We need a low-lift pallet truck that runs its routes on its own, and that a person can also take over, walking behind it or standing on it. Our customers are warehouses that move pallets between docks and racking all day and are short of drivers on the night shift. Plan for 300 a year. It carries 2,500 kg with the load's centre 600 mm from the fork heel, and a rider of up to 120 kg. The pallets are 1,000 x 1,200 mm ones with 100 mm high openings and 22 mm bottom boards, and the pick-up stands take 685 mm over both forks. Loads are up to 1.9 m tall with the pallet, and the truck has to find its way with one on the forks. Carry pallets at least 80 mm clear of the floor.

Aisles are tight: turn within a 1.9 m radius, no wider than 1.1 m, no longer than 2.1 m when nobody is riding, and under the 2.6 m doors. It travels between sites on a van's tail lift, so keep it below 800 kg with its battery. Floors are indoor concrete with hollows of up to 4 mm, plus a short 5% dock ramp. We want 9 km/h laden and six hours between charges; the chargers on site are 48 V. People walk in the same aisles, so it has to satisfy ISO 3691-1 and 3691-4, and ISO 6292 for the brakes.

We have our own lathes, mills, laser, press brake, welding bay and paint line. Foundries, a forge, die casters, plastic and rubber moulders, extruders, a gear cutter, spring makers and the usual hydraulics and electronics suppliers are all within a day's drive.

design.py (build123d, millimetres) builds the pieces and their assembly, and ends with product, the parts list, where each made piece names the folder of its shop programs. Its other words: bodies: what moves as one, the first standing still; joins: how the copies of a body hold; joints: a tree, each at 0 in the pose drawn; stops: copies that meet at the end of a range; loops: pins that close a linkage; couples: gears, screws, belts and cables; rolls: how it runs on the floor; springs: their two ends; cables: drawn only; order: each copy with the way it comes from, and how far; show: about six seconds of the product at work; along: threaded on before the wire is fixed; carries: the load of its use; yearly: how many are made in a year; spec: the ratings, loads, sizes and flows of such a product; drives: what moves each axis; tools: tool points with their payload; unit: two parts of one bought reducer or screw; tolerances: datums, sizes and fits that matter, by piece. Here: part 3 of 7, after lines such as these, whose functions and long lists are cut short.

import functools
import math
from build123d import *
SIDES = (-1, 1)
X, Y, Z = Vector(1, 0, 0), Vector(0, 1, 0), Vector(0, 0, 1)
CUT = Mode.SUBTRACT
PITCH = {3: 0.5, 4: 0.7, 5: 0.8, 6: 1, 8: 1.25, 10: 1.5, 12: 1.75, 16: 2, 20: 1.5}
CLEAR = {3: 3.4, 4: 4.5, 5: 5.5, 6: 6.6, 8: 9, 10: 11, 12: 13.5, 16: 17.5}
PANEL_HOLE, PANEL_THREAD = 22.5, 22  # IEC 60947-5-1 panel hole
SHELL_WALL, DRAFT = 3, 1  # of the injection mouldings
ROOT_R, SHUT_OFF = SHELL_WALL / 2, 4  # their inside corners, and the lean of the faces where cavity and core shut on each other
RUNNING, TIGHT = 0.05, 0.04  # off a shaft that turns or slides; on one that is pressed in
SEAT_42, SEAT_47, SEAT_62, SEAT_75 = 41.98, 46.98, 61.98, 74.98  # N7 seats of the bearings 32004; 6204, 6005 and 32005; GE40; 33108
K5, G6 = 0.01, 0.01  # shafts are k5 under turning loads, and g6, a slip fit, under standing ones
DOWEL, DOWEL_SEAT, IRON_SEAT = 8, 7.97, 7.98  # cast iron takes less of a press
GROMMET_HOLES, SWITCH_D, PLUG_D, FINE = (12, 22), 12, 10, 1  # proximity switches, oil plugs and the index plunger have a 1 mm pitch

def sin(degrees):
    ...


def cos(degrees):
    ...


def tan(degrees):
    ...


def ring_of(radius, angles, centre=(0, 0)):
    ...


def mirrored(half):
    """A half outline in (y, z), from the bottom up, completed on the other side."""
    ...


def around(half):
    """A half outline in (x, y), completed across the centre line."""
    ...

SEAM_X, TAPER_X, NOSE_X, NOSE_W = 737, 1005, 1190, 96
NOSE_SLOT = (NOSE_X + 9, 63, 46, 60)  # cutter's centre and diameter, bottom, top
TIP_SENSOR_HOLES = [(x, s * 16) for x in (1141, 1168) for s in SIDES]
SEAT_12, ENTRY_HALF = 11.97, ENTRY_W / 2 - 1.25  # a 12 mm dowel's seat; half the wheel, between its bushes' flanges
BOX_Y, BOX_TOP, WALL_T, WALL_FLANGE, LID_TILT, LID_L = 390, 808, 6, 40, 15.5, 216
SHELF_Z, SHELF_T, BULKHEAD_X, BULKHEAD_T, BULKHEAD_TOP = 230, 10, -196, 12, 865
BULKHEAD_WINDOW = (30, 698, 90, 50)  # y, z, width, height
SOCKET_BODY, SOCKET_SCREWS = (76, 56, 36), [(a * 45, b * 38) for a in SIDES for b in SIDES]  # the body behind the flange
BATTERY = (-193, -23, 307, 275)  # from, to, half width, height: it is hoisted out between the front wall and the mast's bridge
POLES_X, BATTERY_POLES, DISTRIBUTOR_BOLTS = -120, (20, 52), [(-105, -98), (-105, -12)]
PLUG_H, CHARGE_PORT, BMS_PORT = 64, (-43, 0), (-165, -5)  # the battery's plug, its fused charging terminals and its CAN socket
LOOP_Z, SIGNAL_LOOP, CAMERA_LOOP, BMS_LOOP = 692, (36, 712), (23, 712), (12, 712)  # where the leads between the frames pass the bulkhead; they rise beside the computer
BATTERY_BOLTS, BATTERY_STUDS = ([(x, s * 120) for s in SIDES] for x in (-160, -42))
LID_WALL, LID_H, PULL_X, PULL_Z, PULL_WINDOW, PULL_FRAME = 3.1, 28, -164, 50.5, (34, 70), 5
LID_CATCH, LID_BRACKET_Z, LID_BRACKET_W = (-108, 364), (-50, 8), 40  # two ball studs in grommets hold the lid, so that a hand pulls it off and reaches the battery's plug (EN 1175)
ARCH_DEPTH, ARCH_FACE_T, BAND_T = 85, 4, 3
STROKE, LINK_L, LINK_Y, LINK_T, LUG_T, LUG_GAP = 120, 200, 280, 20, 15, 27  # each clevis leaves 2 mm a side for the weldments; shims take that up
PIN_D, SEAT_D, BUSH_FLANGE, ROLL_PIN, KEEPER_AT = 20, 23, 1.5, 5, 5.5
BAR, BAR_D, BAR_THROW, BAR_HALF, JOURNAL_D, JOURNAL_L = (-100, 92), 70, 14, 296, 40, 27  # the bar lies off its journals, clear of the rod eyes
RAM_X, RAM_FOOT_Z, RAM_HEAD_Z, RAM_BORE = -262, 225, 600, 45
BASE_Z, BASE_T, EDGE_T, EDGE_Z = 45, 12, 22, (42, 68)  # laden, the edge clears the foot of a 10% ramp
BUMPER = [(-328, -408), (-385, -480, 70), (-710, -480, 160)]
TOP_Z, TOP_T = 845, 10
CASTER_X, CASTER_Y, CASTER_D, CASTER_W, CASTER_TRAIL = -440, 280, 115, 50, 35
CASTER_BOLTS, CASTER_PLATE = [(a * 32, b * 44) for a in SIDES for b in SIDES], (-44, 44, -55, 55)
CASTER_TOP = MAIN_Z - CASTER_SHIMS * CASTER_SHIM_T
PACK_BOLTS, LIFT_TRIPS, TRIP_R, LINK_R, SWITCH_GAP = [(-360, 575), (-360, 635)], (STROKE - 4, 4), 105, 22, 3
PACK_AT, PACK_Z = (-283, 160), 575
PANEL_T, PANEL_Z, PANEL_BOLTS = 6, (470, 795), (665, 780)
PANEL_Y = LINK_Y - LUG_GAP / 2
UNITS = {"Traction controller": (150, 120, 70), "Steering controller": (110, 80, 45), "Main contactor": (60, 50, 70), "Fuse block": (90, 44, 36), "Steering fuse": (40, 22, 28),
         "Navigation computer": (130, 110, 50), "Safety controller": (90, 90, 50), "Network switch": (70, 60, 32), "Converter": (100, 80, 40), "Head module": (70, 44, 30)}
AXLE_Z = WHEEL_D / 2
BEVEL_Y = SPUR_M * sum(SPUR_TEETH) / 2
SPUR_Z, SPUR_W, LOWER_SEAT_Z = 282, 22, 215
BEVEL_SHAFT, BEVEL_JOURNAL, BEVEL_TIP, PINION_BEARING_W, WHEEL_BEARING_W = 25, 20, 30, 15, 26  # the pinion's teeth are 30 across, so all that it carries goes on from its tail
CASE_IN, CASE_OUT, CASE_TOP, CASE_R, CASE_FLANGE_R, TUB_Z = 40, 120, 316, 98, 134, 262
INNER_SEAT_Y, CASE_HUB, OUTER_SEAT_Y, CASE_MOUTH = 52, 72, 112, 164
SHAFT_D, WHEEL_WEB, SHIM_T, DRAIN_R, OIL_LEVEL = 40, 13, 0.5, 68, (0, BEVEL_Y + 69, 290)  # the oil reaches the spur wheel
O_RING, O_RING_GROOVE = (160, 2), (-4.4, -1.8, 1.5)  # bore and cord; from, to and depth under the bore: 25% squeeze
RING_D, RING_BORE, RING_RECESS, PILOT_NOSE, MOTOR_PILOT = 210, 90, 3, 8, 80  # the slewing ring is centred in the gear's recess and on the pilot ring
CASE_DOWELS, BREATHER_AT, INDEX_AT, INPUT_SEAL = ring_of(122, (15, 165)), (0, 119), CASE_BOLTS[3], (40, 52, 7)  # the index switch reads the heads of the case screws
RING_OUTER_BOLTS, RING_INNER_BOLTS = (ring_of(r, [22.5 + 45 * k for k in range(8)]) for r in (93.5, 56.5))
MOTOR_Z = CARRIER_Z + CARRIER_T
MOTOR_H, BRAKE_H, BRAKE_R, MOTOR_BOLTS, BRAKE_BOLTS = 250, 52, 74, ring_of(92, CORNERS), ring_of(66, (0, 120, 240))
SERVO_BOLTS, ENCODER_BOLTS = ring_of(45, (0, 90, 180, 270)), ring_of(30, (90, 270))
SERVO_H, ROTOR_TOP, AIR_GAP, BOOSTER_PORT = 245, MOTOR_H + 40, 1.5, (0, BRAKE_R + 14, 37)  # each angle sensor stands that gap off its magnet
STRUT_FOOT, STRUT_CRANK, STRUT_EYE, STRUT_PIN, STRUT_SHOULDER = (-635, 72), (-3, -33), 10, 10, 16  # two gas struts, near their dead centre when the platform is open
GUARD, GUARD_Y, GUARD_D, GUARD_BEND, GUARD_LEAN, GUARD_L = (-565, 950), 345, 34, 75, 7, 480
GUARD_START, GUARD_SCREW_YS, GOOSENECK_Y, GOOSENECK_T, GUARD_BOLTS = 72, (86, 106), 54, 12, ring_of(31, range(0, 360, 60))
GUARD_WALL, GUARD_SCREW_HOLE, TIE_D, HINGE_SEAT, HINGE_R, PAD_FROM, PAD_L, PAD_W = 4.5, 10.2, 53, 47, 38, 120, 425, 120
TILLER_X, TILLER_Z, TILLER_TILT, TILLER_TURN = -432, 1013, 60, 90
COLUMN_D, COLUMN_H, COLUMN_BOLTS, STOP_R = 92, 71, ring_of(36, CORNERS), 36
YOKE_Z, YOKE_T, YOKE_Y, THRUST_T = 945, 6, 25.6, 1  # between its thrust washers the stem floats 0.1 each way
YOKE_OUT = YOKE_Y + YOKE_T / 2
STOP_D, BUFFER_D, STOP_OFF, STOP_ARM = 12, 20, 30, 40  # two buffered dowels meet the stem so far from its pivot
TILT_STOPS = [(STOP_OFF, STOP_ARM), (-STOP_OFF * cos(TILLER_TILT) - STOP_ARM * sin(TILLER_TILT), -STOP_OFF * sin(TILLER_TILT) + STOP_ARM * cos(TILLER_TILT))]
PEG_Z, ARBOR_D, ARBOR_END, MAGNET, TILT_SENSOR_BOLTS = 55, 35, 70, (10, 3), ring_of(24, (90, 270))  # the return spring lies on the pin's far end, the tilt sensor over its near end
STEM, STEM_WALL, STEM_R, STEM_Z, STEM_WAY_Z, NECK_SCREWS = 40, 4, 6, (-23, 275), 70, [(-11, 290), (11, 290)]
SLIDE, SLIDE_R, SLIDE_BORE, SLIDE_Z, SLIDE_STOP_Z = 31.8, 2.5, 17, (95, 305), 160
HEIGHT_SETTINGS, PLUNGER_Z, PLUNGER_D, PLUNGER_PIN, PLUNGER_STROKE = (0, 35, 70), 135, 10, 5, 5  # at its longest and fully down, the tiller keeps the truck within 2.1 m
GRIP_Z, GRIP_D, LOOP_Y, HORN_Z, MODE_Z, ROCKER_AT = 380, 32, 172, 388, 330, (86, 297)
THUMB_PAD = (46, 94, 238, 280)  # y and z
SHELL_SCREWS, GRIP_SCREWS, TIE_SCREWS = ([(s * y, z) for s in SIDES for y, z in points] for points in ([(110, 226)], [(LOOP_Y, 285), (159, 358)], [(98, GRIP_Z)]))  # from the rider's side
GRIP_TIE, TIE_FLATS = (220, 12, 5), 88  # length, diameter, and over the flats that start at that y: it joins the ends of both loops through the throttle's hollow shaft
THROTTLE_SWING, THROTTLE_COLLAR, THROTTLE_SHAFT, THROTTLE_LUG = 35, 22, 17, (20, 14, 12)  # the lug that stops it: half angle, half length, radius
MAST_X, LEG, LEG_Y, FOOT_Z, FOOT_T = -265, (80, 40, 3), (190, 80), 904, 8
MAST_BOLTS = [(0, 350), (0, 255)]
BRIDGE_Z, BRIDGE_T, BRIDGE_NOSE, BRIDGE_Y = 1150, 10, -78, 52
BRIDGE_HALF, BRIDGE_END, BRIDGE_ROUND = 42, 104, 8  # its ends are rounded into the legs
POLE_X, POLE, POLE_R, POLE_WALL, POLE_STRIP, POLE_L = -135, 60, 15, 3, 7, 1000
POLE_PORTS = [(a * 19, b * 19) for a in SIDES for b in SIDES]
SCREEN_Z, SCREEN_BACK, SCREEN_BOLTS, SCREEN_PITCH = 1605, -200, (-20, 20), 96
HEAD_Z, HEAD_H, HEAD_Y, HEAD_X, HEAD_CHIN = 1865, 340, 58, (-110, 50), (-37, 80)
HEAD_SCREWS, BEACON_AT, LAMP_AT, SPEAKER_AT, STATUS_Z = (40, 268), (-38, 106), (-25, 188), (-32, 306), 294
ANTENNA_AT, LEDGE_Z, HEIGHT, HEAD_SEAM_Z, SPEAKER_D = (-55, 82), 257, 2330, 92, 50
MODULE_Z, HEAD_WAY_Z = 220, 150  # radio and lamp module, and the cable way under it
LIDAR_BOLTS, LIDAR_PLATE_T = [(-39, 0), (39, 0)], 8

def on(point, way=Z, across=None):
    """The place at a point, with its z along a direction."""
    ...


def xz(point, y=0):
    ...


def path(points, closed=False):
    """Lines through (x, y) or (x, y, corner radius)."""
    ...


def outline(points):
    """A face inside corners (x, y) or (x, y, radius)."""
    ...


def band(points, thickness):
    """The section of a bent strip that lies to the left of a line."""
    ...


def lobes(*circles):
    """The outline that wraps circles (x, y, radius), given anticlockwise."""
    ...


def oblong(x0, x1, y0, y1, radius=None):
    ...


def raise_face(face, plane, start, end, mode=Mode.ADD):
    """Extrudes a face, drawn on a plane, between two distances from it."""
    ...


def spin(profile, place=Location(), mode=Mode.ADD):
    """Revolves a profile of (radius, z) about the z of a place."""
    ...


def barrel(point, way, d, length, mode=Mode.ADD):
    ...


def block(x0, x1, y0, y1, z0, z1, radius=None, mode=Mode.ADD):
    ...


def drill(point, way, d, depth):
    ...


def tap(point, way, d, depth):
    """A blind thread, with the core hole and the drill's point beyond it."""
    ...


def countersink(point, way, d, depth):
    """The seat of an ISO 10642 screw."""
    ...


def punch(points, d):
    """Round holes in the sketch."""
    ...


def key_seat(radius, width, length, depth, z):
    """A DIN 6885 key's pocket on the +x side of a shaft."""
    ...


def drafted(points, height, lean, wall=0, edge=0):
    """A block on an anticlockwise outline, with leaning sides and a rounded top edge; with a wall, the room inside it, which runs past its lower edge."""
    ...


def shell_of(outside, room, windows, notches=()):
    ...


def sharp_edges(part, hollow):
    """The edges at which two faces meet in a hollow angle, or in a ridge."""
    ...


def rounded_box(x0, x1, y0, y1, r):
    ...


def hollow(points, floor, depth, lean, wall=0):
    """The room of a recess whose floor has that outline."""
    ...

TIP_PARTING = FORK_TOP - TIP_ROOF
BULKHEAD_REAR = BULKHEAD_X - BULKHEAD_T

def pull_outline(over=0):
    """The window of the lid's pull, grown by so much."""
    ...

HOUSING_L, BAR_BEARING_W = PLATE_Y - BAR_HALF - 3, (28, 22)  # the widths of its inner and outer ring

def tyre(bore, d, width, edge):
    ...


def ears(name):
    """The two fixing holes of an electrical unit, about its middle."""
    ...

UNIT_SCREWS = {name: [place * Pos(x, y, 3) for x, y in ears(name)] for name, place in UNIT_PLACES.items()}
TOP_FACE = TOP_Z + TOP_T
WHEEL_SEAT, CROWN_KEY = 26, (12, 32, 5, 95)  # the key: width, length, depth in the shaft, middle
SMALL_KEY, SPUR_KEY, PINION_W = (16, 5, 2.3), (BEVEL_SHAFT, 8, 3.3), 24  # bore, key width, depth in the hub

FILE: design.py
# Guard arms: x along the pivot, outward; the hanging leg points to -y

def make_guard_tube():
    line = path([(GUARD_START, 0), (GUARD_Y, 0, GUARD_BEND), (GUARD_Y, -GUARD_L)])
    with BuildPart() as p:
        with BuildSketch(Plane.YZ.offset(GUARD_START)):
            Circle(GUARD_D / 2)
            Circle(GUARD_D / 2 - GUARD_WALL, mode=CUT)
        sweep(path=line)
        for y in GUARD_SCREW_YS:
            drill((y, 0, -GUARD_D), Z, GUARD_SCREW_HOLE, 2 * GUARD_D)
    return p.part


PAD_PLAN = around([(0, -25, 15), (75, -PAD_W / 2 + 4, 110), (PAD_L - 130, -PAD_W / 2 - 2, 500), (PAD_L, -PAD_W / 2 + 12, 46)])
PAD_SEAT = GUARD_D / 2


def guard_pad_form():
    with BuildPart() as p:
        add(drafted(PAD_PLAN, GUARD_D + 10, 4, 0, 11))
        add(hollow(rounded_box(75, PAD_L - 45, -14, 14, 12), GUARD_D + 5, 6, 40), mode=CUT)
    return p.part


def make_guard_pad():
    """The pale outer half of the pad: x down the leg, z outward from its inner face."""
    with BuildPart() as p:
        add(guard_pad_form())
        with BuildSketch(Plane.YZ.offset(-1)):
            add(outline(mirrored([(PAD_SEAT + 0.8, -1), (PAD_SEAT + 0.1, PAD_SEAT), (PAD_SEAT + 0.1, GUARD_D + 0.1, PAD_SEAT)])))
        extrude(amount=GUARD_L - PAD_FROM + 3, mode=CUT)
    return p.part


def make_guard_cushion():
    with BuildPart() as p:
        add(drafted(PAD_PLAN, 16, 6, 0, 10))
    return p.part


# Tiller

COLUMN_TOP = TOP_FACE + COLUMN_H
STOP_SWEEP = TILLER_TURN + math.degrees(0.5 / STOP_R)


def make_tiller_column():
    r, seat = COLUMN_D / 2, SEAT_47 / 2
    with BuildPart() as p:
        spin([(24, 0), (r, 0), (r, COLUMN_H - 2), (r - 2, COLUMN_H), (24, COLUMN_H), (seat, COLUMN_H - 0.5), (seat, COLUMN_H - 12), (20.5, COLUMN_H - 12), (20.5, 14), (seat, 14), (seat, 0.5)])
        with BuildSketch(Plane.XY.offset(COLUMN_H)):  # the stop pin's track
            SlotArc(Edge.make_three_point_arc(*ring_of(STOP_R, (-STOP_SWEEP, 0, STOP_SWEEP))), DOWEL + 1)
        extrude(amount=-DOWEL, mode=CUT)
        for x, y in COLUMN_BOLTS:
            tap((x, y, 0), Z, 8, 16)
    return p.part


SPINDLE_L, SPINDLE_CLIP = YOKE_Z - TOP_Z + 33, YOKE_Z - TOP_FACE - 2


def make_tiller_spindle():
    flange, seat, r, shaft = YOKE_Z - COLUMN_TOP - 2, YOKE_Z - COLUMN_TOP, COLUMN_D / 2, (25 - G6) / 2
    with BuildPart() as p:
        spin([(6, 0), (r - 3, 0), (r, -3), (r, -flange), (15.5, -flange), (15.5, -seat), (shaft, -seat), (shaft, -SPINDLE_CLIP), (11.95, -SPINDLE_CLIP), (11.95, -SPINDLE_CLIP - 1.3),
              (shaft, -SPINDLE_CLIP - 1.3), (shaft, 1 - SPINDLE_L), (11.5, -SPINDLE_L), (6, -SPINDLE_L)])
        drill((STOP_R, 0, 0), -Z, DOWEL_SEAT, flange)
    return p.part


def make_yoke_cheek():
    low = YOKE_Z - TILLER_Z
    with BuildPart() as p:
        with BuildSketch(Plane.XZ):
            add(outline(mirrored([(28, low), (28, -38, 20), (39, -20, 20), (39, 39, 39)])))
            add([lobes((0, 0, 30), (*point, STOP_D)) for point in TILT_STOPS])
            punch([(0, 0)], SEAT_D)
            punch(TILT_STOPS, SEAT_12)
            punch(TILT_SENSOR_BOLTS, 4)
        extrude(amount=YOKE_T / 2, both=True)
    return p.part


def make_tilt_pin():
    """Turns with the stem. One end holds the tilt sensor's magnet, so it is of steel that is not magnetic; the other is the spring's arbor."""
    r, end, head, (d, depth) = (PIN_D - RUNNING) / 2, 0.5 - YOKE_OUT, YOKE_OUT + 1, MAGNET
    with BuildPart() as p:
        spin([(0, end + depth), (d / 2 + 0.1, end + depth), (d / 2 + 0.1, end), (r - 1, end), (r, end + 1), (r, head), (ARBOR_D / 2, head), (ARBOR_D / 2, ARBOR_END), (25, ARBOR_END), (25, ARBOR_END + 3),
              (0, ARBOR_END + 3)])
        drill((-PIN_D, 0, 0), X, ROLL_PIN, 2 * PIN_D)
    return p.part


STOP_SLOT = lobes((0, SLIDE_STOP_Z + 0.5, 4), (0, SLIDE_STOP_Z + HEIGHT_SETTINGS[-1] - 0.5, 4))  # for the head of the slide's stop screw


def make_tiller_stem():
    """Precision tube, EN 10305-5; its bore is broached to size for the slide."""
    with BuildPart() as p:
        with BuildSketch(Plane.XY.offset(STEM_Z[0])):
            RectangleRounded(STEM, STEM, STEM_R)
            RectangleRounded(STEM - 2 * STEM_WALL, STEM - 2 * STEM_WALL, STEM_R - STEM_WALL, mode=CUT)
        extrude(amount=STEM_Z[1] - STEM_Z[0])
        drill((0, -STEM, 0), Y, PIN_D, 2 * STEM)
        drill((-STEM, 0, 0), X, ROLL_PIN, 2 * STEM)
        drill((0, -STEM, PEG_Z), Y, DOWEL_SEAT, 2 * STEM)
        drill((0, 0, STEM_WAY_Z), X, GROMMET_HOLES[0], STEM)
        raise_face(STOP_SLOT, Plane.YZ, 0, STEM, CUT)
        for height in HEIGHT_SETTINGS:
            drill((0, 0, PLUNGER_Z + height), -X, PLUNGER_PIN + 0.2, STEM)
    return p.part


def make_tiller_slide():
    """Carries the head, and slides in the stem."""
    with BuildPart() as p:
        with BuildSketch(Plane.XY.offset(SLIDE_Z[0])):
            RectangleRounded(SLIDE, SLIDE, SLIDE_R)
            punch([(0, 0)], SLIDE_BORE)
        extrude(amount=SLIDE_Z[1] - SLIDE_Z[0])
        drill((0, 0, SLIDE_STOP_Z), X, 4, SLIDE)
        for s in SIDES:
            for y, z in NECK_SCREWS:
                tap((s * SLIDE / 2, y, z), X * -s, 5, 11)
    return p.part


def make_grip_tie():
    length, d, thick = GRIP_TIE
    with BuildPart() as p:
        barrel((0, -length / 2, 0), Y, d, length)
        for s in SIDES:
            for k in SIDES:
                block(*sorted((k * thick / 2, k * d)), *sorted((s * TIE_FLATS, s * length)), -d, d, mode=CUT)
        for y, z in TIE_SCREWS:
            drill((-d, y, z - GRIP_Z), X, CLEAR[4], 2 * d)
    return p.part


SCREW_BOSSES = [*[(*at, 0, 20.5) for at in SHELL_SCREWS], *[(*at, 0, 11.3) for at in GRIP_SCREWS], *[(*at, GRIP_TIE[2] / 2, 11.3) for at in TIE_SCREWS]]  # y, z, face, end of the pilot hole
NECK_ROWS = [(100, 29, 29, 15), (165, 29, 29, 15), (215, 36, 38, 20), (420, 36, 38, 20)]  # z, half depth, half width, corner radius
WING_ROWS = [(22, 160, 312, 31), (60, 172, 296, 30), (105, 188, 272, 26), (128, 203, 260, 21), (150, 222, 246, 12)]  # y, bottom, top, half depth
NECK_LOW, NECK_TOP, GRIP_END = NECK_ROWS[0][0], NECK_ROWS[-1][0], 78
RIM_BACK = 1.5  # round sections are parted so far off their widest line, for draft


def notch(plane, half, depth, radius):
    """A gap in the rim of a half shell, on the plane of the wall's outer face: x across, y from the parting. Outside the wall it runs on to the mould's shut-off."""
    mouth = half + (depth + 1) * tan(SHUT_OFF)
    with BuildPart() as p:
        raise_face(outline([(-mouth, -1), (mouth, -1), (half, depth, radius), (-half, depth, radius)]), plane, -2 * SHELL_WALL, 2 * SHELL_WALL)
        split(bisect_by=Plane(plane.origin + plane.y_dir * depth, z_dir=plane.z_dir * cos(SHUT_OFF) + plane.y_dir * sin(SHUT_OFF)), keep=Keep.BOTTOM)
    return p.part

@functools.cache
def tiller_half(wall):
    """Half of the head about the tilt pin, toward +x; with a wall, the room inside it."""
    def neck_section(z, deep, half, r):
        return Pos(0, 0, z) * outline(around([(-6, wall - half - 6 * tan(DRAFT)), (deep - wall, wall - half + deep * tan(DRAFT), r - wall)]))

    def wing_section(y, low, high, deep):
        return Plane((-RIM_BACK, y, (low + high) / 2), X, Y) * Face(Wire([Edge.make_ellipse(deep - wall, (high - low) / 2 - 1.1 * wall)]))

    with BuildPart() as neck:
        loft([neck_section(z + extra, *sizes) for (z, *sizes), extra in zip(NECK_ROWS, (-2, 0, 0, 2))], ruled=True)
        split(bisect_by=Plane((0, 0, NECK_LOW + wall), z_dir=(-sin(DRAFT), 0, cos(DRAFT))))
        split(bisect_by=Plane((0, 0, NECK_TOP - wall), z_dir=(sin(DRAFT), 0, cos(DRAFT))), keep=Keep.BOTTOM)
        fillet([e for e in neck.faces().sort_by(Axis.Z)[-1].edges() if e.center().X > 0], 8 - wall)
        if wall:
            fillet([e for e in neck.faces().sort_by(Axis.Z)[0].edges() if e.center().X > 0], ROOT_R)
    with BuildPart() as wing:
        loft([wing_section(*row) for row in WING_ROWS])
        loop = Plane.YZ.offset(-RIM_BACK) * path([(118, 218), (LOOP_Y, 244, 48), (LOOP_Y, GRIP_Z - 6, 55), (GRIP_END - 2, GRIP_Z)])
        sweep(Plane(loop @ 0, X, loop % 0) * Face(Wire.make_circle(GRIP_D / 2 - wall)), path=loop)
        end = GRIP_END + wall
        raise_face(outline([(-20, end - 20 * tan(DRAFT)), (20, end + 20 * tan(DRAFT)), (20, 0), (-20, 0)]), Plane.XY, GRIP_Z - 30, GRIP_Z + 30, CUT)
        if wall:
            fillet(wing.edges(Select.NEW), ROOT_R)
        y, z = ROCKER_AT
        add(on((-4, 0, 0), X, Y) * drafted(rounded_box(y - 26, y + 26, z - 53, z, 8), 21, DRAFT, wall, 5))
        add(on((-4, 0, 0), X, Y) * drafted(rounded_box(*THUMB_PAD, 9), 37, 3, wall, 4))
    with BuildPart() as p:
        add([neck.part, wing.part, wing.part.mirror(Plane.XZ)])
        split(bisect_by=Plane.YZ.offset(-1))
        if not wall:
            fillet([e for e in sharp_edges(p.part, hollow=True) if abs(e.center().Y) < WING_ROWS[-2][0]], ROOT_R)
            split(bisect_by=Plane.YZ)
    return p.part


def tiller_shell(rear):
    """The outside, the room, the windows and the notches of a shell."""
    with BuildPart() as outside:
        add(tiller_half(0))
        for y, z, face, _ in SCREW_BOSSES * rear:
            spin([(0, face + SHELL_WALL), (4.3, face + SHELL_WALL), (4.9, 36), (0, 36)], on((0, y, z), X), CUT)
    with BuildPart() as room:
        add(tiller_half(SHELL_WALL))
        for y, z in NECK_SCREWS:
            spin([(0, SLIDE / 2), (5.5, SLIDE / 2), (6, 36), (0, 36)], on((0, y, z), X), CUT)
            fillet(room.edges(Select.NEW), ROOT_R)
        for y, z, face, _ in SCREW_BOSSES:
            r = 6.6 if rear else 4
            spin([(0, face), (r, face), (r + 0.6, 36), (0, 36)], on((0, y, z), X), CUT)
            fillet(room.edges(Select.NEW), ROOT_R / 2)
    tie = GRIP_TIE[1] / 2
    notches = [notch(Plane((0, 0, NECK_LOW), Y, -Z), STEM / 2 + 0.6, STEM / 2 + 0.6, 4), notch(Plane((0, 0, NECK_TOP), -Y, Z), 10, 10, 1)]  # stem, belly button
    for s in SIDES:
        notches += [notch(Plane((0, s * NECK_ROWS[-1][2], GRIP_Z), Z * s, Y * s), THROTTLE_COLLAR / 2, THROTTLE_COLLAR / 2, 1), notch(Plane((0, s * GRIP_END, GRIP_Z), Z * -s, Y * -s), tie + 0.1, tie + 0.1, tie),
                    notch(Plane((0, s * ROCKER_AT[0], ROCKER_AT[1]), -Y, Z), 8, 8, 1)]
    with BuildPart() as windows:
        barrel((28, 0, MODE_Z if rear else HORN_Z), X, PANEL_HOLE, 12)
        for y, z in NECK_SCREWS:
            barrel((SLIDE / 2 - 2, y, z), X, CLEAR[5], 24)
        if rear:
            barrel((STEM / 2 + 4, 0, PLUNGER_Z), X, PLUNGER_D + 0.2, 8)
        for y, z, face, end in SCREW_BOSSES:
            barrel((face - 0.5, y, z), X, *((CLEAR[4], 5) if rear else (3.3, end - face + 0.5)))
    return outside.part, room.part, windows.solids(), notches


def make_tiller_front_shell():
    return shell_of(*tiller_shell(False))


def make_tiller_rear_shell():
    return shell_of(*tiller_shell(True))


# Mast

LEG_H = BRIDGE_Z - BRIDGE_T - FOOT_Z - FOOT_T
LEG_LEAN = math.degrees(math.atan2(LEG_Y[0] - LEG_Y[1], LEG_H))
LEG_L = LEG_H / cos(LEG_LEAN)
LEG_WAY_Z = LEG_L - 45


def make_mast_foot():
    with BuildPart() as p:
        with BuildSketch():
            add(oblong(-46, 46, 158, 368, 8))
            punch(MAST_BOLTS, CLEAR[10])
            punch([(0, LEG_Y[0])], GROMMET_HOLES[1])
        extrude(amount=FOOT_T)
    return p.part


def make_mast_leg():
    """Along z, leaning toward +y when it stands."""
    w, h, wall = LEG
    with BuildPart() as p:
        with BuildSketch(Plane.XY.offset(-h)):
            RectangleRounded(w, h, 2 * wall)
            RectangleRounded(w - 2 * wall, h - 2 * wall, wall, mode=CUT)
        extrude(amount=LEG_L + 2 * h)
        for z, keep in ((0, Keep.TOP), (LEG_L, Keep.BOTTOM)):
            split(bisect_by=Plane((0, 0, z), z_dir=(0, -sin(LEG_LEAN), cos(LEG_LEAN))), keep=keep)
        drill((0, 0, LEG_WAY_Z), Y, 22, h)
    return p.part


def bridge_blank():
    with BuildPart() as p:
        with BuildSketch():
            add(outline(around([(MAST_X - BRIDGE_HALF, -BRIDGE_END, 4), (MAST_X + BRIDGE_HALF, -BRIDGE_END, 4), (MAST_X + BRIDGE_HALF, -BRIDGE_Y, 12), (BRIDGE_NOSE, -BRIDGE_Y, 28)])))
            punch([(POLE_X + x, y) for x, y in POLE_PORTS], CLEAR[8])
            punch([(POLE_X, 0)], GROMMET_HOLES[1])
        extrude(amount=-BRIDGE_T)
    return p.part


def make_bridge_plate():
    with BuildPart() as p:
        add(bridge_blank())
        raise_face(outline(mirrored([(BRIDGE_END, -BRIDGE_T), (BRIDGE_END, 0, BRIDGE_ROUND)])), Plane.YZ, MAST_X - BRIDGE_HALF, BRIDGE_NOSE, Mode.INTERSECT)
    return p.part


BRIDGE_RIM_LINE = around([(MAST_X + 20, -BRIDGE_Y), (BRIDGE_NOSE, -BRIDGE_Y, 28)])


def make_bridge_rim():
    with BuildPart() as p:
        with BuildSketch(Plane.XY.offset(-BRIDGE_T)):
            add(band(BRIDGE_RIM_LINE, BAND_T))
        extrude(amount=-26)
    return p.part


def pole_section():
    with BuildSketch() as section:
        RectangleRounded(POLE, POLE, POLE_R)
        RectangleRounded(POLE - 2 * POLE_WALL, POLE - 2 * POLE_WALL, POLE_R - POLE_WALL, mode=CUT)
        with PolarLocations(POLE / 2 - POLE_STRIP / 2, 4):  # strips that take the side screws
            RectangleRounded(POLE_STRIP, 18, 1.5)
        with Locations(*POLE_PORTS):
            Circle(7)
        with Locations(*[(x * 1.1, y * 1.1) for x, y in POLE_PORTS]):
            Circle(6.5)
        punch(POLE_PORTS, 8 - PITCH[8])
    return section.sketch


SCREEN_WAY_Z = SCREEN_Z - BRIDGE_Z
POLE_TAP, MODULE_BOLTS = 24, [place.position.Z - BRIDGE_Z for place in UNIT_SCREWS["Head module"]]


def make_pole():
    section = pole_section()
    with BuildPart() as p:
        extrude(section, POLE_L)
        for x, y in POLE_PORTS:
            drill((x, y, 0), Z, 8, POLE_TAP)
            drill((x, y, POLE_L), -Z, 8, POLE_TAP)
        for z in SCREEN_BOLTS:
            drill((0, 0, SCREEN_WAY_Z + z), -X, 6, POLE)
        drill((0, 0, SCREEN_WAY_Z), -X, 12, POLE)
        drill((0, 0, HEAD_Z - BRIDGE_Z + HEAD_WAY_Z), -X, 12, POLE)
        for z in MODULE_BOLTS:
            drill((0, 0, z), -X, 5, POLE)
        for z in HEAD_SCREWS:
            drill((0, -POLE, HEAD_Z - BRIDGE_Z + z), Y, 5, 2 * POLE)
    return p.part


POLE_FOOT_ROWS = [(0, 42), (7, 41.85), (17, 36.5), (43, 35.3)]  # z, half width


def pole_foot():
    """The outside, the room and the window of the collar."""
    def body(wall):
        rows = [(z, half - wall) for z, half in POLE_FOOT_ROWS[:-1]] + [(POLE_FOOT_ROWS[-1][0] + SHELL_WALL - wall, POLE_FOOT_ROWS[-1][1] - wall)]
        with BuildPart() as p:
            loft([Pos(0, 0, z or -bool(wall)) * oblong(-half, half, -half, half, half - 15) for z, half in rows], ruled=True)
        return p.part

    with BuildPart() as window:
        block(-POLE / 2 - 0.2, POLE / 2 + 0.2, -POLE / 2 - 0.2, POLE / 2 + 0.2, 40, 50, POLE_R)
    return body(0), body(SHELL_WALL), window.solids()


def make_pole_foot():
    return shell_of(*pole_foot())


SCREEN_BRACKET_LINE = around([(SCREEN_BACK - POLE_X, -62), (SCREEN_BACK - POLE_X, -27, 2 * BAND_T), (-POLE / 2 - BAND_T, -27, BAND_T)])[::-1]


def make_screen_bracket():
    back, seat = SCREEN_BACK - POLE_X, -POLE / 2
    with BuildPart() as p:
        with BuildSketch():
            add(band(SCREEN_BRACKET_LINE, BAND_T))
        extrude(amount=35, both=True)
        for z in SCREEN_BOLTS:
            drill((seat, 0, z), -X, CLEAR[6], 3)
        drill((seat, 0, 0), -X, 12, 3)
        for s in SIDES:
            drill((back, s * SCREEN_PITCH / 2, 0), X, CLEAR[6], 3)
    return p.part


def make_lidar_plate():
    with BuildPart() as p:
        with BuildSketch():
            add(oblong(-46, 46, -36, 36, 30))
            punch(LIDAR_BOLTS, 4)
            punch([(0, 0)], 20)
        extrude(amount=LIDAR_PLATE_T)
        for x, y in POLE_PORTS:
            countersink((x, y, LIDAR_PLATE_T), -Z, 8, LIDAR_PLATE_T)
    return p.part


CHIN_ANGLE = math.degrees(math.atan2(HEAD_CHIN[1], HEAD_CHIN[0] - HEAD_X[0]))
CHIN = on(((HEAD_X[0] + HEAD_CHIN[0]) / 2, 0, HEAD_CHIN[1] / 2), (-sin(CHIN_ANGLE), 0, -cos(CHIN_ANGLE)), Y)
HEAD_CORNER, CHIN_PITCH, HEAD_NOSE = 36, 68, HEAD_X[1] - HEAD_Y * tan(DRAFT)
LEDGE_T, LEDGE_Y = 4, 98
CAMERA_WAY = (7.5, 6.5, 6)  # half width, depth and radius of each shell's notch for the camera's lead
NOSE_RIB, LIDAR_WINDOW = (3, 8, 14), (37, 16)  # the rib down the nose: height, half widths at its crest and foot; the window's half width and radius


def head_half(wall):
    """The left half of the sensor head; with a wall, the room inside it."""
    def leaning(point, way):
        return Plane(Vector(point) - way * wall, z_dir=way * cos(DRAFT) + Y * sin(DRAFT))

    back, front, lean = HEAD_X[0] + wall, HEAD_X[1] - wall, (HEAD_Y - wall) * tan(DRAFT)
    with BuildPart() as p:
        raise_face(outline([(back - 6 * tan(DRAFT), -6), (front + 6 * tan(DRAFT), -6), (front - lean, HEAD_Y - wall, HEAD_CORNER - wall), (back + lean, HEAD_Y - wall, 20 - wall)]), Plane.XY, -2, HEAD_H + 2)
        split(bisect_by=leaning((0, 0, HEAD_H), Z), keep=Keep.BOTTOM)
        fillet([e for e in p.faces().sort_by(Axis.Z)[-1].edges() if e.center().Y > 0], 5 - wall)
        split(bisect_by=leaning((0, 0, 0), -Z), keep=Keep.BOTTOM)
        split(bisect_by=leaning(CHIN.position, Plane(CHIN).z_dir), keep=Keep.BOTTOM)
        if wall == SHELL_WALL:
            fillet([e for e in p.edges() if e.center().Y > 0 and e.center().Z < HEAD_CHIN[1] + wall], ROOT_R)
        high, crest, foot = NOSE_RIB
        loft([Plane.XZ.offset(-y) * oblong(front - 2, front + out - y * tan(DRAFT), 4 + wall + y / 4, HEAD_H - 8 - wall - y / 4) for y, out in ((-6, high), (crest, high), (foot, -0.5))], ruled=True)
        split(bisect_by=Plane((0, -1 if wall else 0, 0), z_dir=Y))
    return p.part


def head_shell(side):
    """The outside, the room, the windows and the notches of a shell."""
    seat = POLE / 2 + SHELL_WALL
    with BuildPart() as seam:  # a groove round the nose
        edge = [(y, 0.6 + y * tan(0.6)) for y in (-1, HEAD_Y + 1)]
        raise_face(outline([*[(y, HEAD_SEAM_Z - half) for y, half in edge], *[(y, HEAD_SEAM_Z + half) for y, half in reversed(edge)]]), Plane.YZ, HEAD_X[1] - HEAD_CORNER - 4, HEAD_X[1] + NOSE_RIB[0] + 1)
        add(head_half(0.8), mode=CUT)
    with BuildPart() as outside:
        add(head_half(0))
        add(seam.part, mode=CUT)
        x, root = ANTENNA_AT[0], HEAD_Y - 1
        loft([Plane.XZ.offset(-y) * oblong(x - 32 + inset * 8, x + 32 - inset * 8, LEDGE_Z - LEDGE_T + inset, LEDGE_Z - inset)
              for y in (root, LEDGE_Y) for inset in [(y - ANTENNA_AT[1]) * tan(0.6) + 0.1]], ruled=True)
        fillet(outside.edges(Select.NEW).sort_by(SortBy.LENGTH)[-2:], ROOT_R / 2)
        for z in HEAD_SCREWS:
            spin([(0, seat), (5.4, seat), (6, HEAD_Y + 1), (0, HEAD_Y + 1)], on((0, 0, z), Y), CUT)
    with BuildPart() as room:
        add(head_half(SHELL_WALL))
        for z in HEAD_SCREWS:
            spin([(0, POLE / 2), (7.9, POLE / 2), (8.5, HEAD_Y), (0, HEAD_Y)], on((0, 0, z), Y), CUT)
            fillet(room.edges(Select.NEW), ROOT_R)
    notches = [notch(Plane((0, 0, 0), -X, -Z), POLE / 2 + 0.3, POLE / 2 + 0.3, POLE_R), notch(Plane.XY.offset(HEAD_H), LIDAR_WINDOW[0], *LIDAR_WINDOW), notch(Plane(CHIN * Rot(0, 0, -90)), *CAMERA_WAY)]
    with BuildPart() as windows:
        for z in HEAD_SCREWS:
            barrel((0, POLE / 2 - 1, z), Y, CLEAR[5], 5)
        vents = [SPEAKER_AT, *ring_of(7.5, range(0, 360, 60), SPEAKER_AT), *ring_of(14, range(15, 360, 30), SPEAKER_AT), *ring_of(21, range(0, 360, 20), SPEAKER_AT)]
        for at, d in [(BEACON_AT, PANEL_HOLE), (LAMP_AT, PANEL_HOLE), ((ANTENNA_AT[0], LEDGE_Z - 24), 6), ((HEAD_X[1] - HEAD_CORNER - 4, STATUS_Z), 5), *[(at, 4) for at in vents]]:
            barrel(xz(at, HEAD_Y - 5), Y, d, 6)
    (outside, room), windows, notches = ([shape if side > 0 else mirror(shape, Plane.XZ) for shape in shapes] for shapes in ((outside.part, room.part), windows.solids(), notches))
    return outside, room, windows, notches


def head_holes(side):
    """Drilled after moulding, for the antenna and the camera: start, direction, diameter, depth."""
    return [((ANTENNA_AT[0], side * ANTENNA_AT[1], LEDGE_Z + 1), -Z, 12.5, 12), ((CHIN * Pos(side * CHIN_PITCH / 2, 0, 0)).position, -Plane(CHIN).z_dir, 5.6, 7)]


def drilled_head_shell(side):
    shell = shell_of(*head_shell(side))
    with BuildPart() as p:
        add(shell)
        for hole in head_holes(side):
            drill(*hole)
    return p.part


def make_right_head_shell():
    return drilled_head_shell(-1)


def make_left_head_shell():
    return drilled_head_shell(1)

# Standard parts

def socket(top, d, depth):
    raise_face(outline(ring_of(0.45 * d, range(0, 360, 60))), Plane.XY, top - depth, top, CUT)


def shank(d, length):
    return [(d / 2, 0), (d / 2, 0.5 - length), (d / 2 - 0.5, -length), (0, -length)]


@functools.cache
def cap_screw(d, length):
    r = {3: 5.5, 4: 7, 5: 8.5, 6: 10, 8: 13, 10: 16, 12: 18, 16: 24}[d] / 2
    with BuildPart() as p:
        spin([(0, d), (r - d / 10, d), (r, 0.9 * d), (r, 0), *shank(d, length)])
        socket(d, d, 0.55 * d)
    return p.part


@functools.cache
def button_screw(d, length):
    r, high = {4: 7.6, 5: 9.5, 6: 10.5, 8: 14, 10: 17.5}[d] / 2, 0.55 * d
    with BuildPart() as p:
        spin([(0, high), (0.42 * r, high), (0.9 * r, 0.42 * high), (r, 0.15 * high), (r, 0), *shank(d, length)])
        socket(high, 0.7 * d, 0.6 * high)
    return p.part


@functools.cache
def flat_screw(d, length):
    with BuildPart() as p:
        spin([(0, 0), (1.12 * d, 0), (d / 2, -0.62 * d), *shank(d, length)[1:]])
        socket(0, 0.7 * d, 0.35 * d)
    return p.part


@functools.cache
def tapping_screw(length):
    with BuildPart() as p:
        spin([(0, 3.5), (2.6, 3.5), (4, 2), (4, 0), (2.1, 0), (2.1, 3.4 - length), (0.4, -length), (0, -length)])
    return p.part


@functools.cache
def ring(bore, d, width):
    with BuildPart() as p:
        spin([(bore / 2, 0), (d / 2, 0), (d / 2, width), (bore / 2, width)])
    return p.part


@functools.cache
def nut(d, flats, high):
    with BuildPart() as p:
        with BuildSketch():
            RegularPolygon(flats / 2, 6, major_radius=False)
            punch([(0, 0)], d)
        extrude(amount=high)
    return p.part


@functools.cache
def lock_nut(d, flats, high, collar):
    with BuildPart() as p:
        add(nut(d, flats, high))
        spin([(d / 2, high), (0.47 * flats, high), (0.4 * flats, high + collar), (d / 2, high + collar)])
    return p.part


def dowel(d, length):
    with BuildPart() as p:
        spin([(0, 0), (0.4 * d, 0), (d / 2, d / 10), (d / 2, length - d / 10), (0.4 * d, length), (0, length)])
    return p.part


@functools.cache
def circlip(groove, d, thick):
    with BuildPart() as p:
        with BuildSketch():
            Circle(d / 2)
            punch([(0, 0)], groove)
            add(oblong(0, d, -1.5, 1.5), mode=CUT)
        extrude(amount=thick)
    return p.part


@functools.cache
def bush(bore, d, length, flange_d, flange):
    """A wrapped flanged bush; the flange stands on z = 0."""
    with BuildPart() as p:
        spin([(bore / 2, flange), (flange_d / 2, flange), (flange_d / 2, 0), (d / 2, 0), (d / 2, flange - length), (bore / 2, flange - length)])
    return p.part


def grommet(hole, wall):
    """A ribbed rubber grommet, 0.4 mm larger than its hole."""
    return bush(hole - 3, hole + 0.4, wall + 1.5, hole + 4, 1.5)


@functools.cache
def grub_screw(d, length):
    with BuildPart() as p:
        spin([(0, 0), *shank(d, length)])
        socket(0, 0.6 * d, 0.4 * d)
    return p.part


def make_strut_screw():
    with BuildPart() as p:
        spin([(0, 7), (7.3, 7), (8, 6.3), (8, 0), (STRUT_PIN / 2, 0), (STRUT_PIN / 2, -STRUT_SHOULDER), *[(r, z - STRUT_SHOULDER) for r, z in shank(8, 13)]])
        socket(7, 6.5, 4)
    return p.part


def make_breather():
    with BuildPart() as p:
        raise_face(outline(ring_of(8, range(0, 360, 60))), Plane.XY, 0, 5)
        spin([(0, 13), (6.5, 13, 2), (6.5, 5), (0, 5)])
        spin([(0, 0), *shank(PLUG_D, 8)])
    return p.part


def make_o_ring():
    with BuildPart() as p:
        Torus(sum(O_RING) / 2, O_RING[1] / 2)
    return p.part


def make_camera_insert():
    """Knurled; its flange lies inside the shell."""
    with BuildPart() as p:
        spin([(2, 0), (2.82, 0), (2.82, -3.7), (4.5, -3.7), (4.5, -6.5), (2, -6.5)])
    return p.part


BALL_R = 26.5  # of the spherical plain bearing GE40


def make_bar_bearing_inner():
    with BuildPart() as p:
        Sphere(BALL_R)
        Cylinder(BALL_R + 1, BAR_BEARING_W[0], mode=Mode.INTERSECT)
        Cylinder(JOURNAL_D / 2, 2 * BALL_R, mode=CUT)
    return p.part


def make_bar_bearing_outer():
    with BuildPart() as p:
        Cylinder(62 / 2, BAR_BEARING_W[1])
        Sphere(BALL_R + RUNNING, mode=CUT)
    return p.part


@functools.cache
def key(width, high, length):
    """A DIN 6885 A key along z, from the floor of its pocket toward +x."""
    with BuildPart() as p:
        with BuildSketch(Plane.YZ):
            SlotOverall(length, width, rotation=90)
        extrude(amount=high)
    return p.part


# Bought units

def plug_block(over, z0, z1, mode=Mode.ADD):
    """The outline of the battery plug's nose, grown by so much."""
    block(POLES_X - 13 - over, POLES_X + 13 + over, BATTERY_POLES[0] - 16 - over, BATTERY_POLES[1] + 16 + over, z0, z1, 6 + over, mode)


def make_battery_plug():
    with BuildPart() as p:
        plug_block(TIGHT / 2, -6, 14)
        plug_block(4, 14, PLUG_H)
        block(POLES_X + 17, POLES_X + 37, *BATTERY_POLES, PLUG_H - 12, PLUG_H - 4, 3)  # handle
    return p.part


def make_battery():
    x0, x1, half, high = BATTERY
    with BuildPart() as p:
        block(x0, x1, -half, half, 0, high - 30, 8)
        block(x0 + 3, x1 - 3, 3 - half, half - 3, high - 30, high, 8)
        plug_block(4, high, high + 14)
        plug_block(0, high - 6, high + 14, CUT)
        block(CHARGE_PORT[0] - 16, CHARGE_PORT[0] + 16, -25, 25, high, high + 14, 4)
        barrel((*BMS_PORT, high), Z, 16, 14)
        for x, y in BATTERY_STUDS:
            spin([(0, 0), (8, 0), (8, -6), (5, -SHELF_T), (0, -SHELF_T)], Pos(x, y, 0))
        for x, y in DISTRIBUTOR_BOLTS:
            drill((x, y, high), -Z, 5, 10)
        for s in SIDES:
            block(-140, -60, s * 240 - 8, s * 240 + 8, high, high + 22, 5)
        for x, y in BATTERY_BOLTS:
            drill((x, y, 0), Z, 10, 20)
    return p.part


def make_lid_pull():
    """A cup with a frame, and a lip toward the rear for the fingertips; a barb on each end wall catches under the lid."""
    x, y = (size / 2 - 0.2 for size in PULL_WINDOW)
    with BuildPart() as p:
        raise_face(pull_outline(PULL_FRAME), Plane.XY, 0, 2)
        raise_face(pull_outline(-0.2), Plane.XY, -20, 0)
        for s in SIDES:
            raise_face(outline([(s * y, -LID_WALL), (s * (y + 0.7), -LID_WALL), (s * y, -LID_WALL - 5)]), Plane.YZ, -6, 6)
        raise_face(pull_outline(-1.7), Plane.XY, -18.5, -1, CUT)
        block(-x + 11, x - 1.5, 1.5 - y, y - 1.5, -1, 2, 5.3, CUT)
    return p.part


def make_lid_stud():
    top, seat = LID_H - LID_WALL, LID_BRACKET_Z[1] + 1.5
    under, neck = seat - WALL_T - 1.5, (GROMMET_HOLES[0] - 3) / 2
    with BuildPart() as p:
        spin([(0, top), (12, top), (12, top - 2.5), (7, top - 4), (7, seat), (neck, seat), (neck, under), (neck + 0.6, under - 1), (neck + 0.6, under - 2), (2.5, under - 8), (0, under - 8)])
    return p.part


def make_signal_distributor():
    (x, near), (_, far) = DISTRIBUTOR_BOLTS
    with BuildPart() as p:
        block(POLES_X - 30, POLES_X + 60, -90, -20, 0, 14, 4)
        block(x - 10, x + 10, near - 7, far + 7, 0, 3, 5)
        for x, y in DISTRIBUTOR_BOLTS:
            drill((x, y, 0), Z, CLEAR[5], 3)
    return p.part


def make_cable_entry():
    """Lines the bulkhead's window, and grips the five leads that flex with the lift."""
    y, z, width, high = BULKHEAD_WINDOW
    with BuildPart() as p:
        for over, start, end in ((0.2, BULKHEAD_REAR, BULKHEAD_X), (4, BULKHEAD_REAR - 2, BULKHEAD_REAR)):
            raise_face(oblong(y - width / 2 - over, y + width / 2 + over, z - high / 2 - over, z + high / 2 + over, 20 + over), Plane.YZ, start, end)
        for at, d in [*[((pole, LOOP_Z), 12) for pole in BATTERY_POLES], (SIGNAL_LOOP, 9), (CAMERA_LOOP, 5), (BMS_LOOP, 5)]:
            drill((BULKHEAD_X, *at), -X, d, 2 * BULKHEAD_T)
    return p.part


def make_cylinder_barrel():
    with BuildPart() as p:
        raise_face(lobes((0, 0, 20), (0, 30, 19)), Plane.XZ, -11.5, 11.5)
        spin([(0, 36), (25, 36), (27.5, 40), (27.5, 286), (24, 290), (17.55, 290), (17.55, 90 + STROKE), (RAM_BORE / 2 + 0.05, 90 + STROKE), (RAM_BORE / 2 + 0.05, 50), (0, 50)])
        barrel((0, 24, 70), Y, 22, 18)
        drill((0, -12, 0), Y, PIN_D, 24)
    return p.part


def make_cylinder_ram():
    top = RAM_HEAD_Z - RAM_FOOT_Z
    with BuildPart() as p:
        spin([(0, 50), (RAM_BORE / 2, 50), (RAM_BORE / 2, 90), (17.5, 90), (17.5, 316), (0, 316)])
        raise_face(lobes((0, 322, 13), (0, top, 20)), Plane.XZ, -11.5, 11.5)
        drill((0, -12, top), Y, PIN_D, 24)
    return p.part


PACK_FOOT = PANEL_Y - LUG_T - PACK_AT[1]


def make_power_pack():
    with BuildPart() as p:
        block(-62, 60, -60, 60, 0, 60, 6)
        spin([(0, 60), (58, 60), (58, 205), (60, 205), (60, 228, 8), (24, 232), (0, 232)])  # motor
        spin([(0, 0), (56, 0), (56, -172, 16), (0, -172)])  # tank
        block(-60, -24, 60, PACK_FOOT - 10, 10, 50)
        block(-92, -20, PACK_FOOT - 10, PACK_FOOT, -14, 74)
        barrel((20, -60, 30), -Y, 36, 45)  # lowering solenoid
        block(-22, 22, -96, -54, 130, 190, 6)  # pump contactor
        barrel((22, 50, -40), Y, 26, 26)  # filler
        for x, z in PACK_BOLTS:
            drill((x - PACK_AT[0], PACK_FOOT, z - PACK_Z), -Y, CLEAR[8], 10)
    return p.part


def make_caster_mount():
    with BuildPart() as p:
        block(*CASTER_PLATE, CASTER_TOP - 6, CASTER_TOP, 10)
        barrel((0, 0, CASTER_TOP - 20), Z, 80, 14)
        drill((0, 0, CASTER_TOP - 20), Z, 30.1, 16)
        for x, y in CASTER_BOLTS:
            drill((x, y, CASTER_TOP), -Z, CLEAR[10], 6)
    return p.part


def make_caster_fork():
    axle, crown = (-CASTER_TRAIL, CASTER_D / 2), CASTER_TOP - 30
    with BuildPart() as p:
        barrel((0, 0, crown - 8), Z, 80, 17.8)
        barrel((0, 0, crown), Z, 30, 25.8)
        for s in SIDES:
            raise_face(outline([(22, crown), (-22, crown), (axle[0] - 17, 105, 40), (axle[0] - 17, axle[1] - 17, 16), (axle[0] + 14, axle[1] - 17, 16), (22, 125, 40)]), Plane.XZ, *sorted((s * 25.5, s * 31.5)))
        barrel(xz(axle, -33), Y, 16, 66)
    return p.part


def make_caster_wheel():
    return tyre(16.1, CASTER_D, CASTER_W, 8)


ROTOR_END = SPUR_Z - 1 - MOTOR_Z


def make_motor_stator():
    with BuildPart() as p:
        spin([(15.05, -5), (39.95, -5), (39.95, 0), (104, 0), (104, 12), (74, 12), (74, MOTOR_H), (10.05, MOTOR_H), (10.05, 215), (49, 215), (49, 30), (15.05, 30)])
        for z in range(40, MOTOR_H - 20, 24):  # cooling ribs
            spin([(73, z), (78, z), (78, z + 10), (73, z + 10)])
        block(-86, -60, -45, 45, MOTOR_H - 60, MOTOR_H - 15, 5)  # terminal box
        for x, y in MOTOR_BOLTS:
            drill((x, y, 0), Z, CLEAR[10], 12)
        for x, y in BRAKE_BOLTS:
            drill((x, y, MOTOR_H), -Z, 6, 16)
    return p.part


def make_motor_rotor():
    """It runs in the motor's own two bearings; the land of the input seal is wider than the pinion, which so passes through the seal."""
    land, shoulder, r = CASE_TOP + 4 - MOTOR_Z, ROTOR_END + PINION_W, INPUT_SEAL[0] / 2
    with BuildPart() as p:
        spin([(0, ROTOR_END), (8, ROTOR_END), (8, shoulder), (13, shoulder), (13, land), (r - 1.5, land), (r, land + 3), (r, -8), (15, -8), (15, 30.2), (48, 30.2), (48, 214.8), (10, 214.8),
              (10, ROTOR_TOP), (0, ROTOR_TOP)])
        key_seat(8, 5, 18, 3, ROTOR_END + PINION_W / 2)
        key_seat(10, 6, 18, 3.5, MOTOR_H + 13)
        drill((0, 0, ROTOR_END), Z, 6, 16)
        drill((0, 0, ROTOR_TOP), -Z, 6, 12)
    return p.part


def make_encoder_magnet():
    """A diametral magnet in the end of an aluminium screw, which keeps it 8 mm off the steel shaft."""
    with BuildPart() as p:
        raise_face(outline(ring_of(7.5, range(0, 360, 60))), Plane.XY, 0, 5)
        spin([(0, MOTOR_H + BRAKE_H - AIR_GAP - ROTOR_TOP), (6, MOTOR_H + BRAKE_H - AIR_GAP - ROTOR_TOP), (6, 0), *shank(6, 8)])
    return p.part


def make_brake_body():
    with BuildPart() as p:
        spin([(16, 0), (BRAKE_R, 0), (BRAKE_R, BRAKE_H), (16, BRAKE_H), (16, 16.2), (58, 16.2), (58, 7.8), (16, 7.8)])
        barrel(BOOSTER_PORT, -Y, 14, 16)
        for x, y in BRAKE_BOLTS:
            drill((x, y, 0), Z, CLEAR[6], BRAKE_H)
        for x, y in ENCODER_BOLTS:
            drill((x, y, BRAKE_H), -Z, 4, 10)
    return p.part


def make_brake_disc():
    with BuildPart() as p:
        spin([(10 - K5, 2), (15.5, 2), (15.5, 8), (57, 8), (57, 16), (15.5, 16), (15.5, 24), (10 - K5, 24)])
        block(0, 12.8, -3, 3, 2, 24, mode=CUT)
    return p.part


def make_rotor_encoder():
    with BuildPart() as p:
        spin([(0, 0), (37, 0), (37, 3), (23, 3), (23, 22, 3), (0, 22)])
        for x, y in ENCODER_BOLTS:
            drill((x, y, 0), Z, CLEAR[4], 3)
    return p.part


SERVO_END = CASE_TOP + 1 - MOTOR_Z


def make_steering_motor():
    with BuildPart() as p:
        spin([(11.05, -42), (24.95, -42), (24.95, 0), (52, 0), (52, 10), (38, 10), (38, 85), (34, 85), (34, 92), (38, 92), (38, SERVO_H - 25), (33, SERVO_H - 25), (33, SERVO_H, 4), (0, SERVO_H), (0, 30.2), (11.05, 30.2)])
        for x, y in SERVO_BOLTS:
            drill((x, y, 0), Z, CLEAR[6], 10)
    return p.part


def make_steering_output():
    with BuildPart() as p:
        spin([(0, SERVO_END), (8, SERVO_END), (8, SERVO_END + PINION_W), (11, SERVO_END + PINION_W), (11, 30), (0, 30)])
        key_seat(8, 5, 18, 3, SERVO_END + PINION_W / 2)
        drill((0, 0, SERVO_END), Z, 6, 16)
    return p.part


def make_slewing_outer():
    with BuildPart() as p:
        spin([(75.05, 0), (RING_D / 2, 0), (RING_D / 2, 25), (75.05, 25), (75.05, 18), (79.55, 13.5), (75.05, 9)])
        for x, y in RING_OUTER_BOLTS:
            drill((x, y, 0), Z, CLEAR[8], 25)
            drill((x, y, 16), Z, 14, 9)
    return p.part


def make_slewing_inner():
    with BuildPart() as p:
        spin([(RING_BORE / 2, 2), (75, 2), (75, 9.05), (79.45, 13.5), (75, 17.95), (75, 27), (RING_BORE / 2, 27)])
        for x, y in RING_INNER_BOLTS:
            drill((x, y, 2), Z, 8, 25)
    return p.part


def make_bevel_pinion():
    seat, shaft, journal_r, head, cone = (BEVEL_SHAFT + K5) / 2, (BEVEL_SHAFT - G6) / 2, (BEVEL_JOURNAL + K5) / 2, BEVEL_TIP / 2, LOWER_SEAT_Z + PINION_BEARING_W
    with BuildPart() as p:
        spin([(0, AXLE_Z + 52), (head * 52 / 75, AXLE_Z + 52), (head, AXLE_Z + 75), (head, LOWER_SEAT_Z), (seat, LOWER_SEAT_Z), (seat, cone), (shaft, cone), (shaft, CASE_TOP), (journal_r, CASE_TOP),
              (journal_r, CASE_TOP + PINION_BEARING_W), (0, CASE_TOP + PINION_BEARING_W)])
        key_seat(BEVEL_SHAFT / 2, 8, 18, 4, SPUR_Z + SPUR_W / 2)
    return p.part


def make_pinion_nut():
    with BuildPart() as p:
        add(ring(BEVEL_SHAFT, 38, 9))
        for turn in range(0, 360, 90):
            raise_face(Rot(0, 0, turn) * oblong(17, 20, -2.5, 2.5), Plane.XY, 0, 9, CUT)
    return p.part

def make_crown_wheel():
    """Shrunk on and keyed: the fit alone carries 650 Nm."""
    hub, bore = INNER_SEAT_Y + WHEEL_BEARING_W, (SHAFT_D + K5 - TIGHT) / 2
    with BuildPart() as p:
        spin([(bore, hub), (28, hub), (28, 90), (50, 90), (52, BEVEL_Y + 11.3), (75, BEVEL_Y + 15.8), (75, 102), (28, 102), (28, OUTER_SEAT_Y), (bore, OUTER_SEAT_Y)])
        block(0, SHAFT_D / 2 + 3.3, -CROWN_KEY[0] / 2, CROWN_KEY[0] / 2, hub, OUTER_SEAT_Y, mode=CUT)
    return p.part


def electrical_unit(name):
    """A case on a base plate with two ears, and its row of plugs."""
    length, width, high = UNITS[name]
    with BuildPart() as p:
        block(-length / 2 - 15, length / 2 + 15, -min(width / 2, 22), min(width / 2, 22), 0, 3, 5)
        block(-length / 2, length / 2, -width / 2, width / 2, 0, high - 10, 5)
        for k in SIDES:
            block(k * length / 4 - length / 6, k * length / 4 + length / 6, -width / 4, width / 4, high - 10, high, 2)
        for x, y in ears(name):
            drill((x, y, 0), Z, CLEAR[5], 3)
    return p.part


def make_horn():
    with BuildPart() as p:
        spin([(0, -PANEL_T - 1), (3, -PANEL_T - 1), (3, 0), (12, 0), (12, 10), (33, 14), (33, 24), (14, 32), (0, 32)])
    return p.part


SWITCH_L = 35


def make_proximity_switch():
    with BuildPart() as p:
        barrel((0, 0, 0), Z, SWITCH_D, SWITCH_L)
    return p.part


def panel_stem(length=14):
    barrel((0, 0, 0), -Z, PANEL_THREAD, length)


def make_stop_button():
    with BuildPart() as p:
        spin([(0, 0), (15, 0), (15, 14), (21, 16), (21, 30, 5), (0, 33)])
        panel_stem(24)
        barrel((0, 0, -24), -Z, 19, 14)
    return p.part


def make_stop_collar():
    with BuildPart() as p:
        spin([(PANEL_HOLE / 2, 0), (31, 0), (29, 10), (PANEL_HOLE / 2, 10)])
    return p.part


@functools.cache
def push_button(d, high):
    with BuildPart() as p:
        spin([(0, 0), (d / 2, 0), (d / 2, high, 2), (d / 3.5, high), (d / 3.5, high - 1.5), (d / 4, high - 1.5), (d / 4, high + 1), (0, high + 1)])
        panel_stem(11)
    return p.part


def make_key_switch():
    with BuildPart() as p:
        barrel((0, 0, 0), Z, 30, 8)
        raise_face(oblong(-10, 10, 6, 28, 5), Plane.XZ, -1.5, 1.5)
        panel_stem()
    return p.part


def make_gauge():
    with BuildPart() as p:
        block(-41, 41, -22, 22, 0, 7, 5)
        block(-6, 34, -13, 13, 5.5, 7, 2, CUT)
        barrel((-22, 0, 7), Z, 20, 1.5)  # test key
        panel_stem()
    return p.part


def make_charge_socket():
    width, high, deep = SOCKET_BODY
    with BuildPart() as p:
        block(-51, 51, -44, 44, 0, 6, 8)
        for x0, x1 in ((-42, 2), (10, 42)):
            block(x0, x1, -33, 33, 6, 11, 5)
        block(-width / 2, width / 2, -high / 2, high / 2, -deep, 0, 4)
        for x, y in SOCKET_SCREWS:
            drill((x, y, 0), Z, CLEAR[5], 6)
    return p.part


def make_cover_knob():
    with BuildPart() as p:
        spin([(0, 22), (16, 22, 4), (16, 10), (9, 7), (9, 0), *shank(8, 16)])
    return p.part


def make_touch_edge():
    with BuildPart() as p:
        with BuildSketch(Plane.XY.offset(EDGE_Z[0])):
            add(band(around([(x, -y, *r) for x, y, *r in BUMPER]), EDGE_T))
        extrude(amount=EDGE_Z[1] - EDGE_Z[0])
        fillet([e for e in p.edges().filter_by(Plane.XY) if e.length > EDGE_T + 1], 5)
    return p.part


def make_scanner():
    with BuildPart() as p:
        block(-30, 30, -30, 30, 0, 42, 8)
        spin([(0, 42), (24, 42), (28, 70), (28, 76), (0, 76)])
        for k in SIDES:
            drill((0, k * 20, 0), Z, 5, 10)
    return p.part


def make_tip_sensor():
    with BuildPart() as p:
        block(TIP_SENSOR_HOLES[0][0] - 13, NOSE_X - 17, -24, 24, NOSE_SLOT[2] - 2, TIP_PARTING, 3)
        for x, y in TIP_SENSOR_HOLES:
            drill((x, y, TIP_PARTING), -Z, 4, 12)
    return p.part
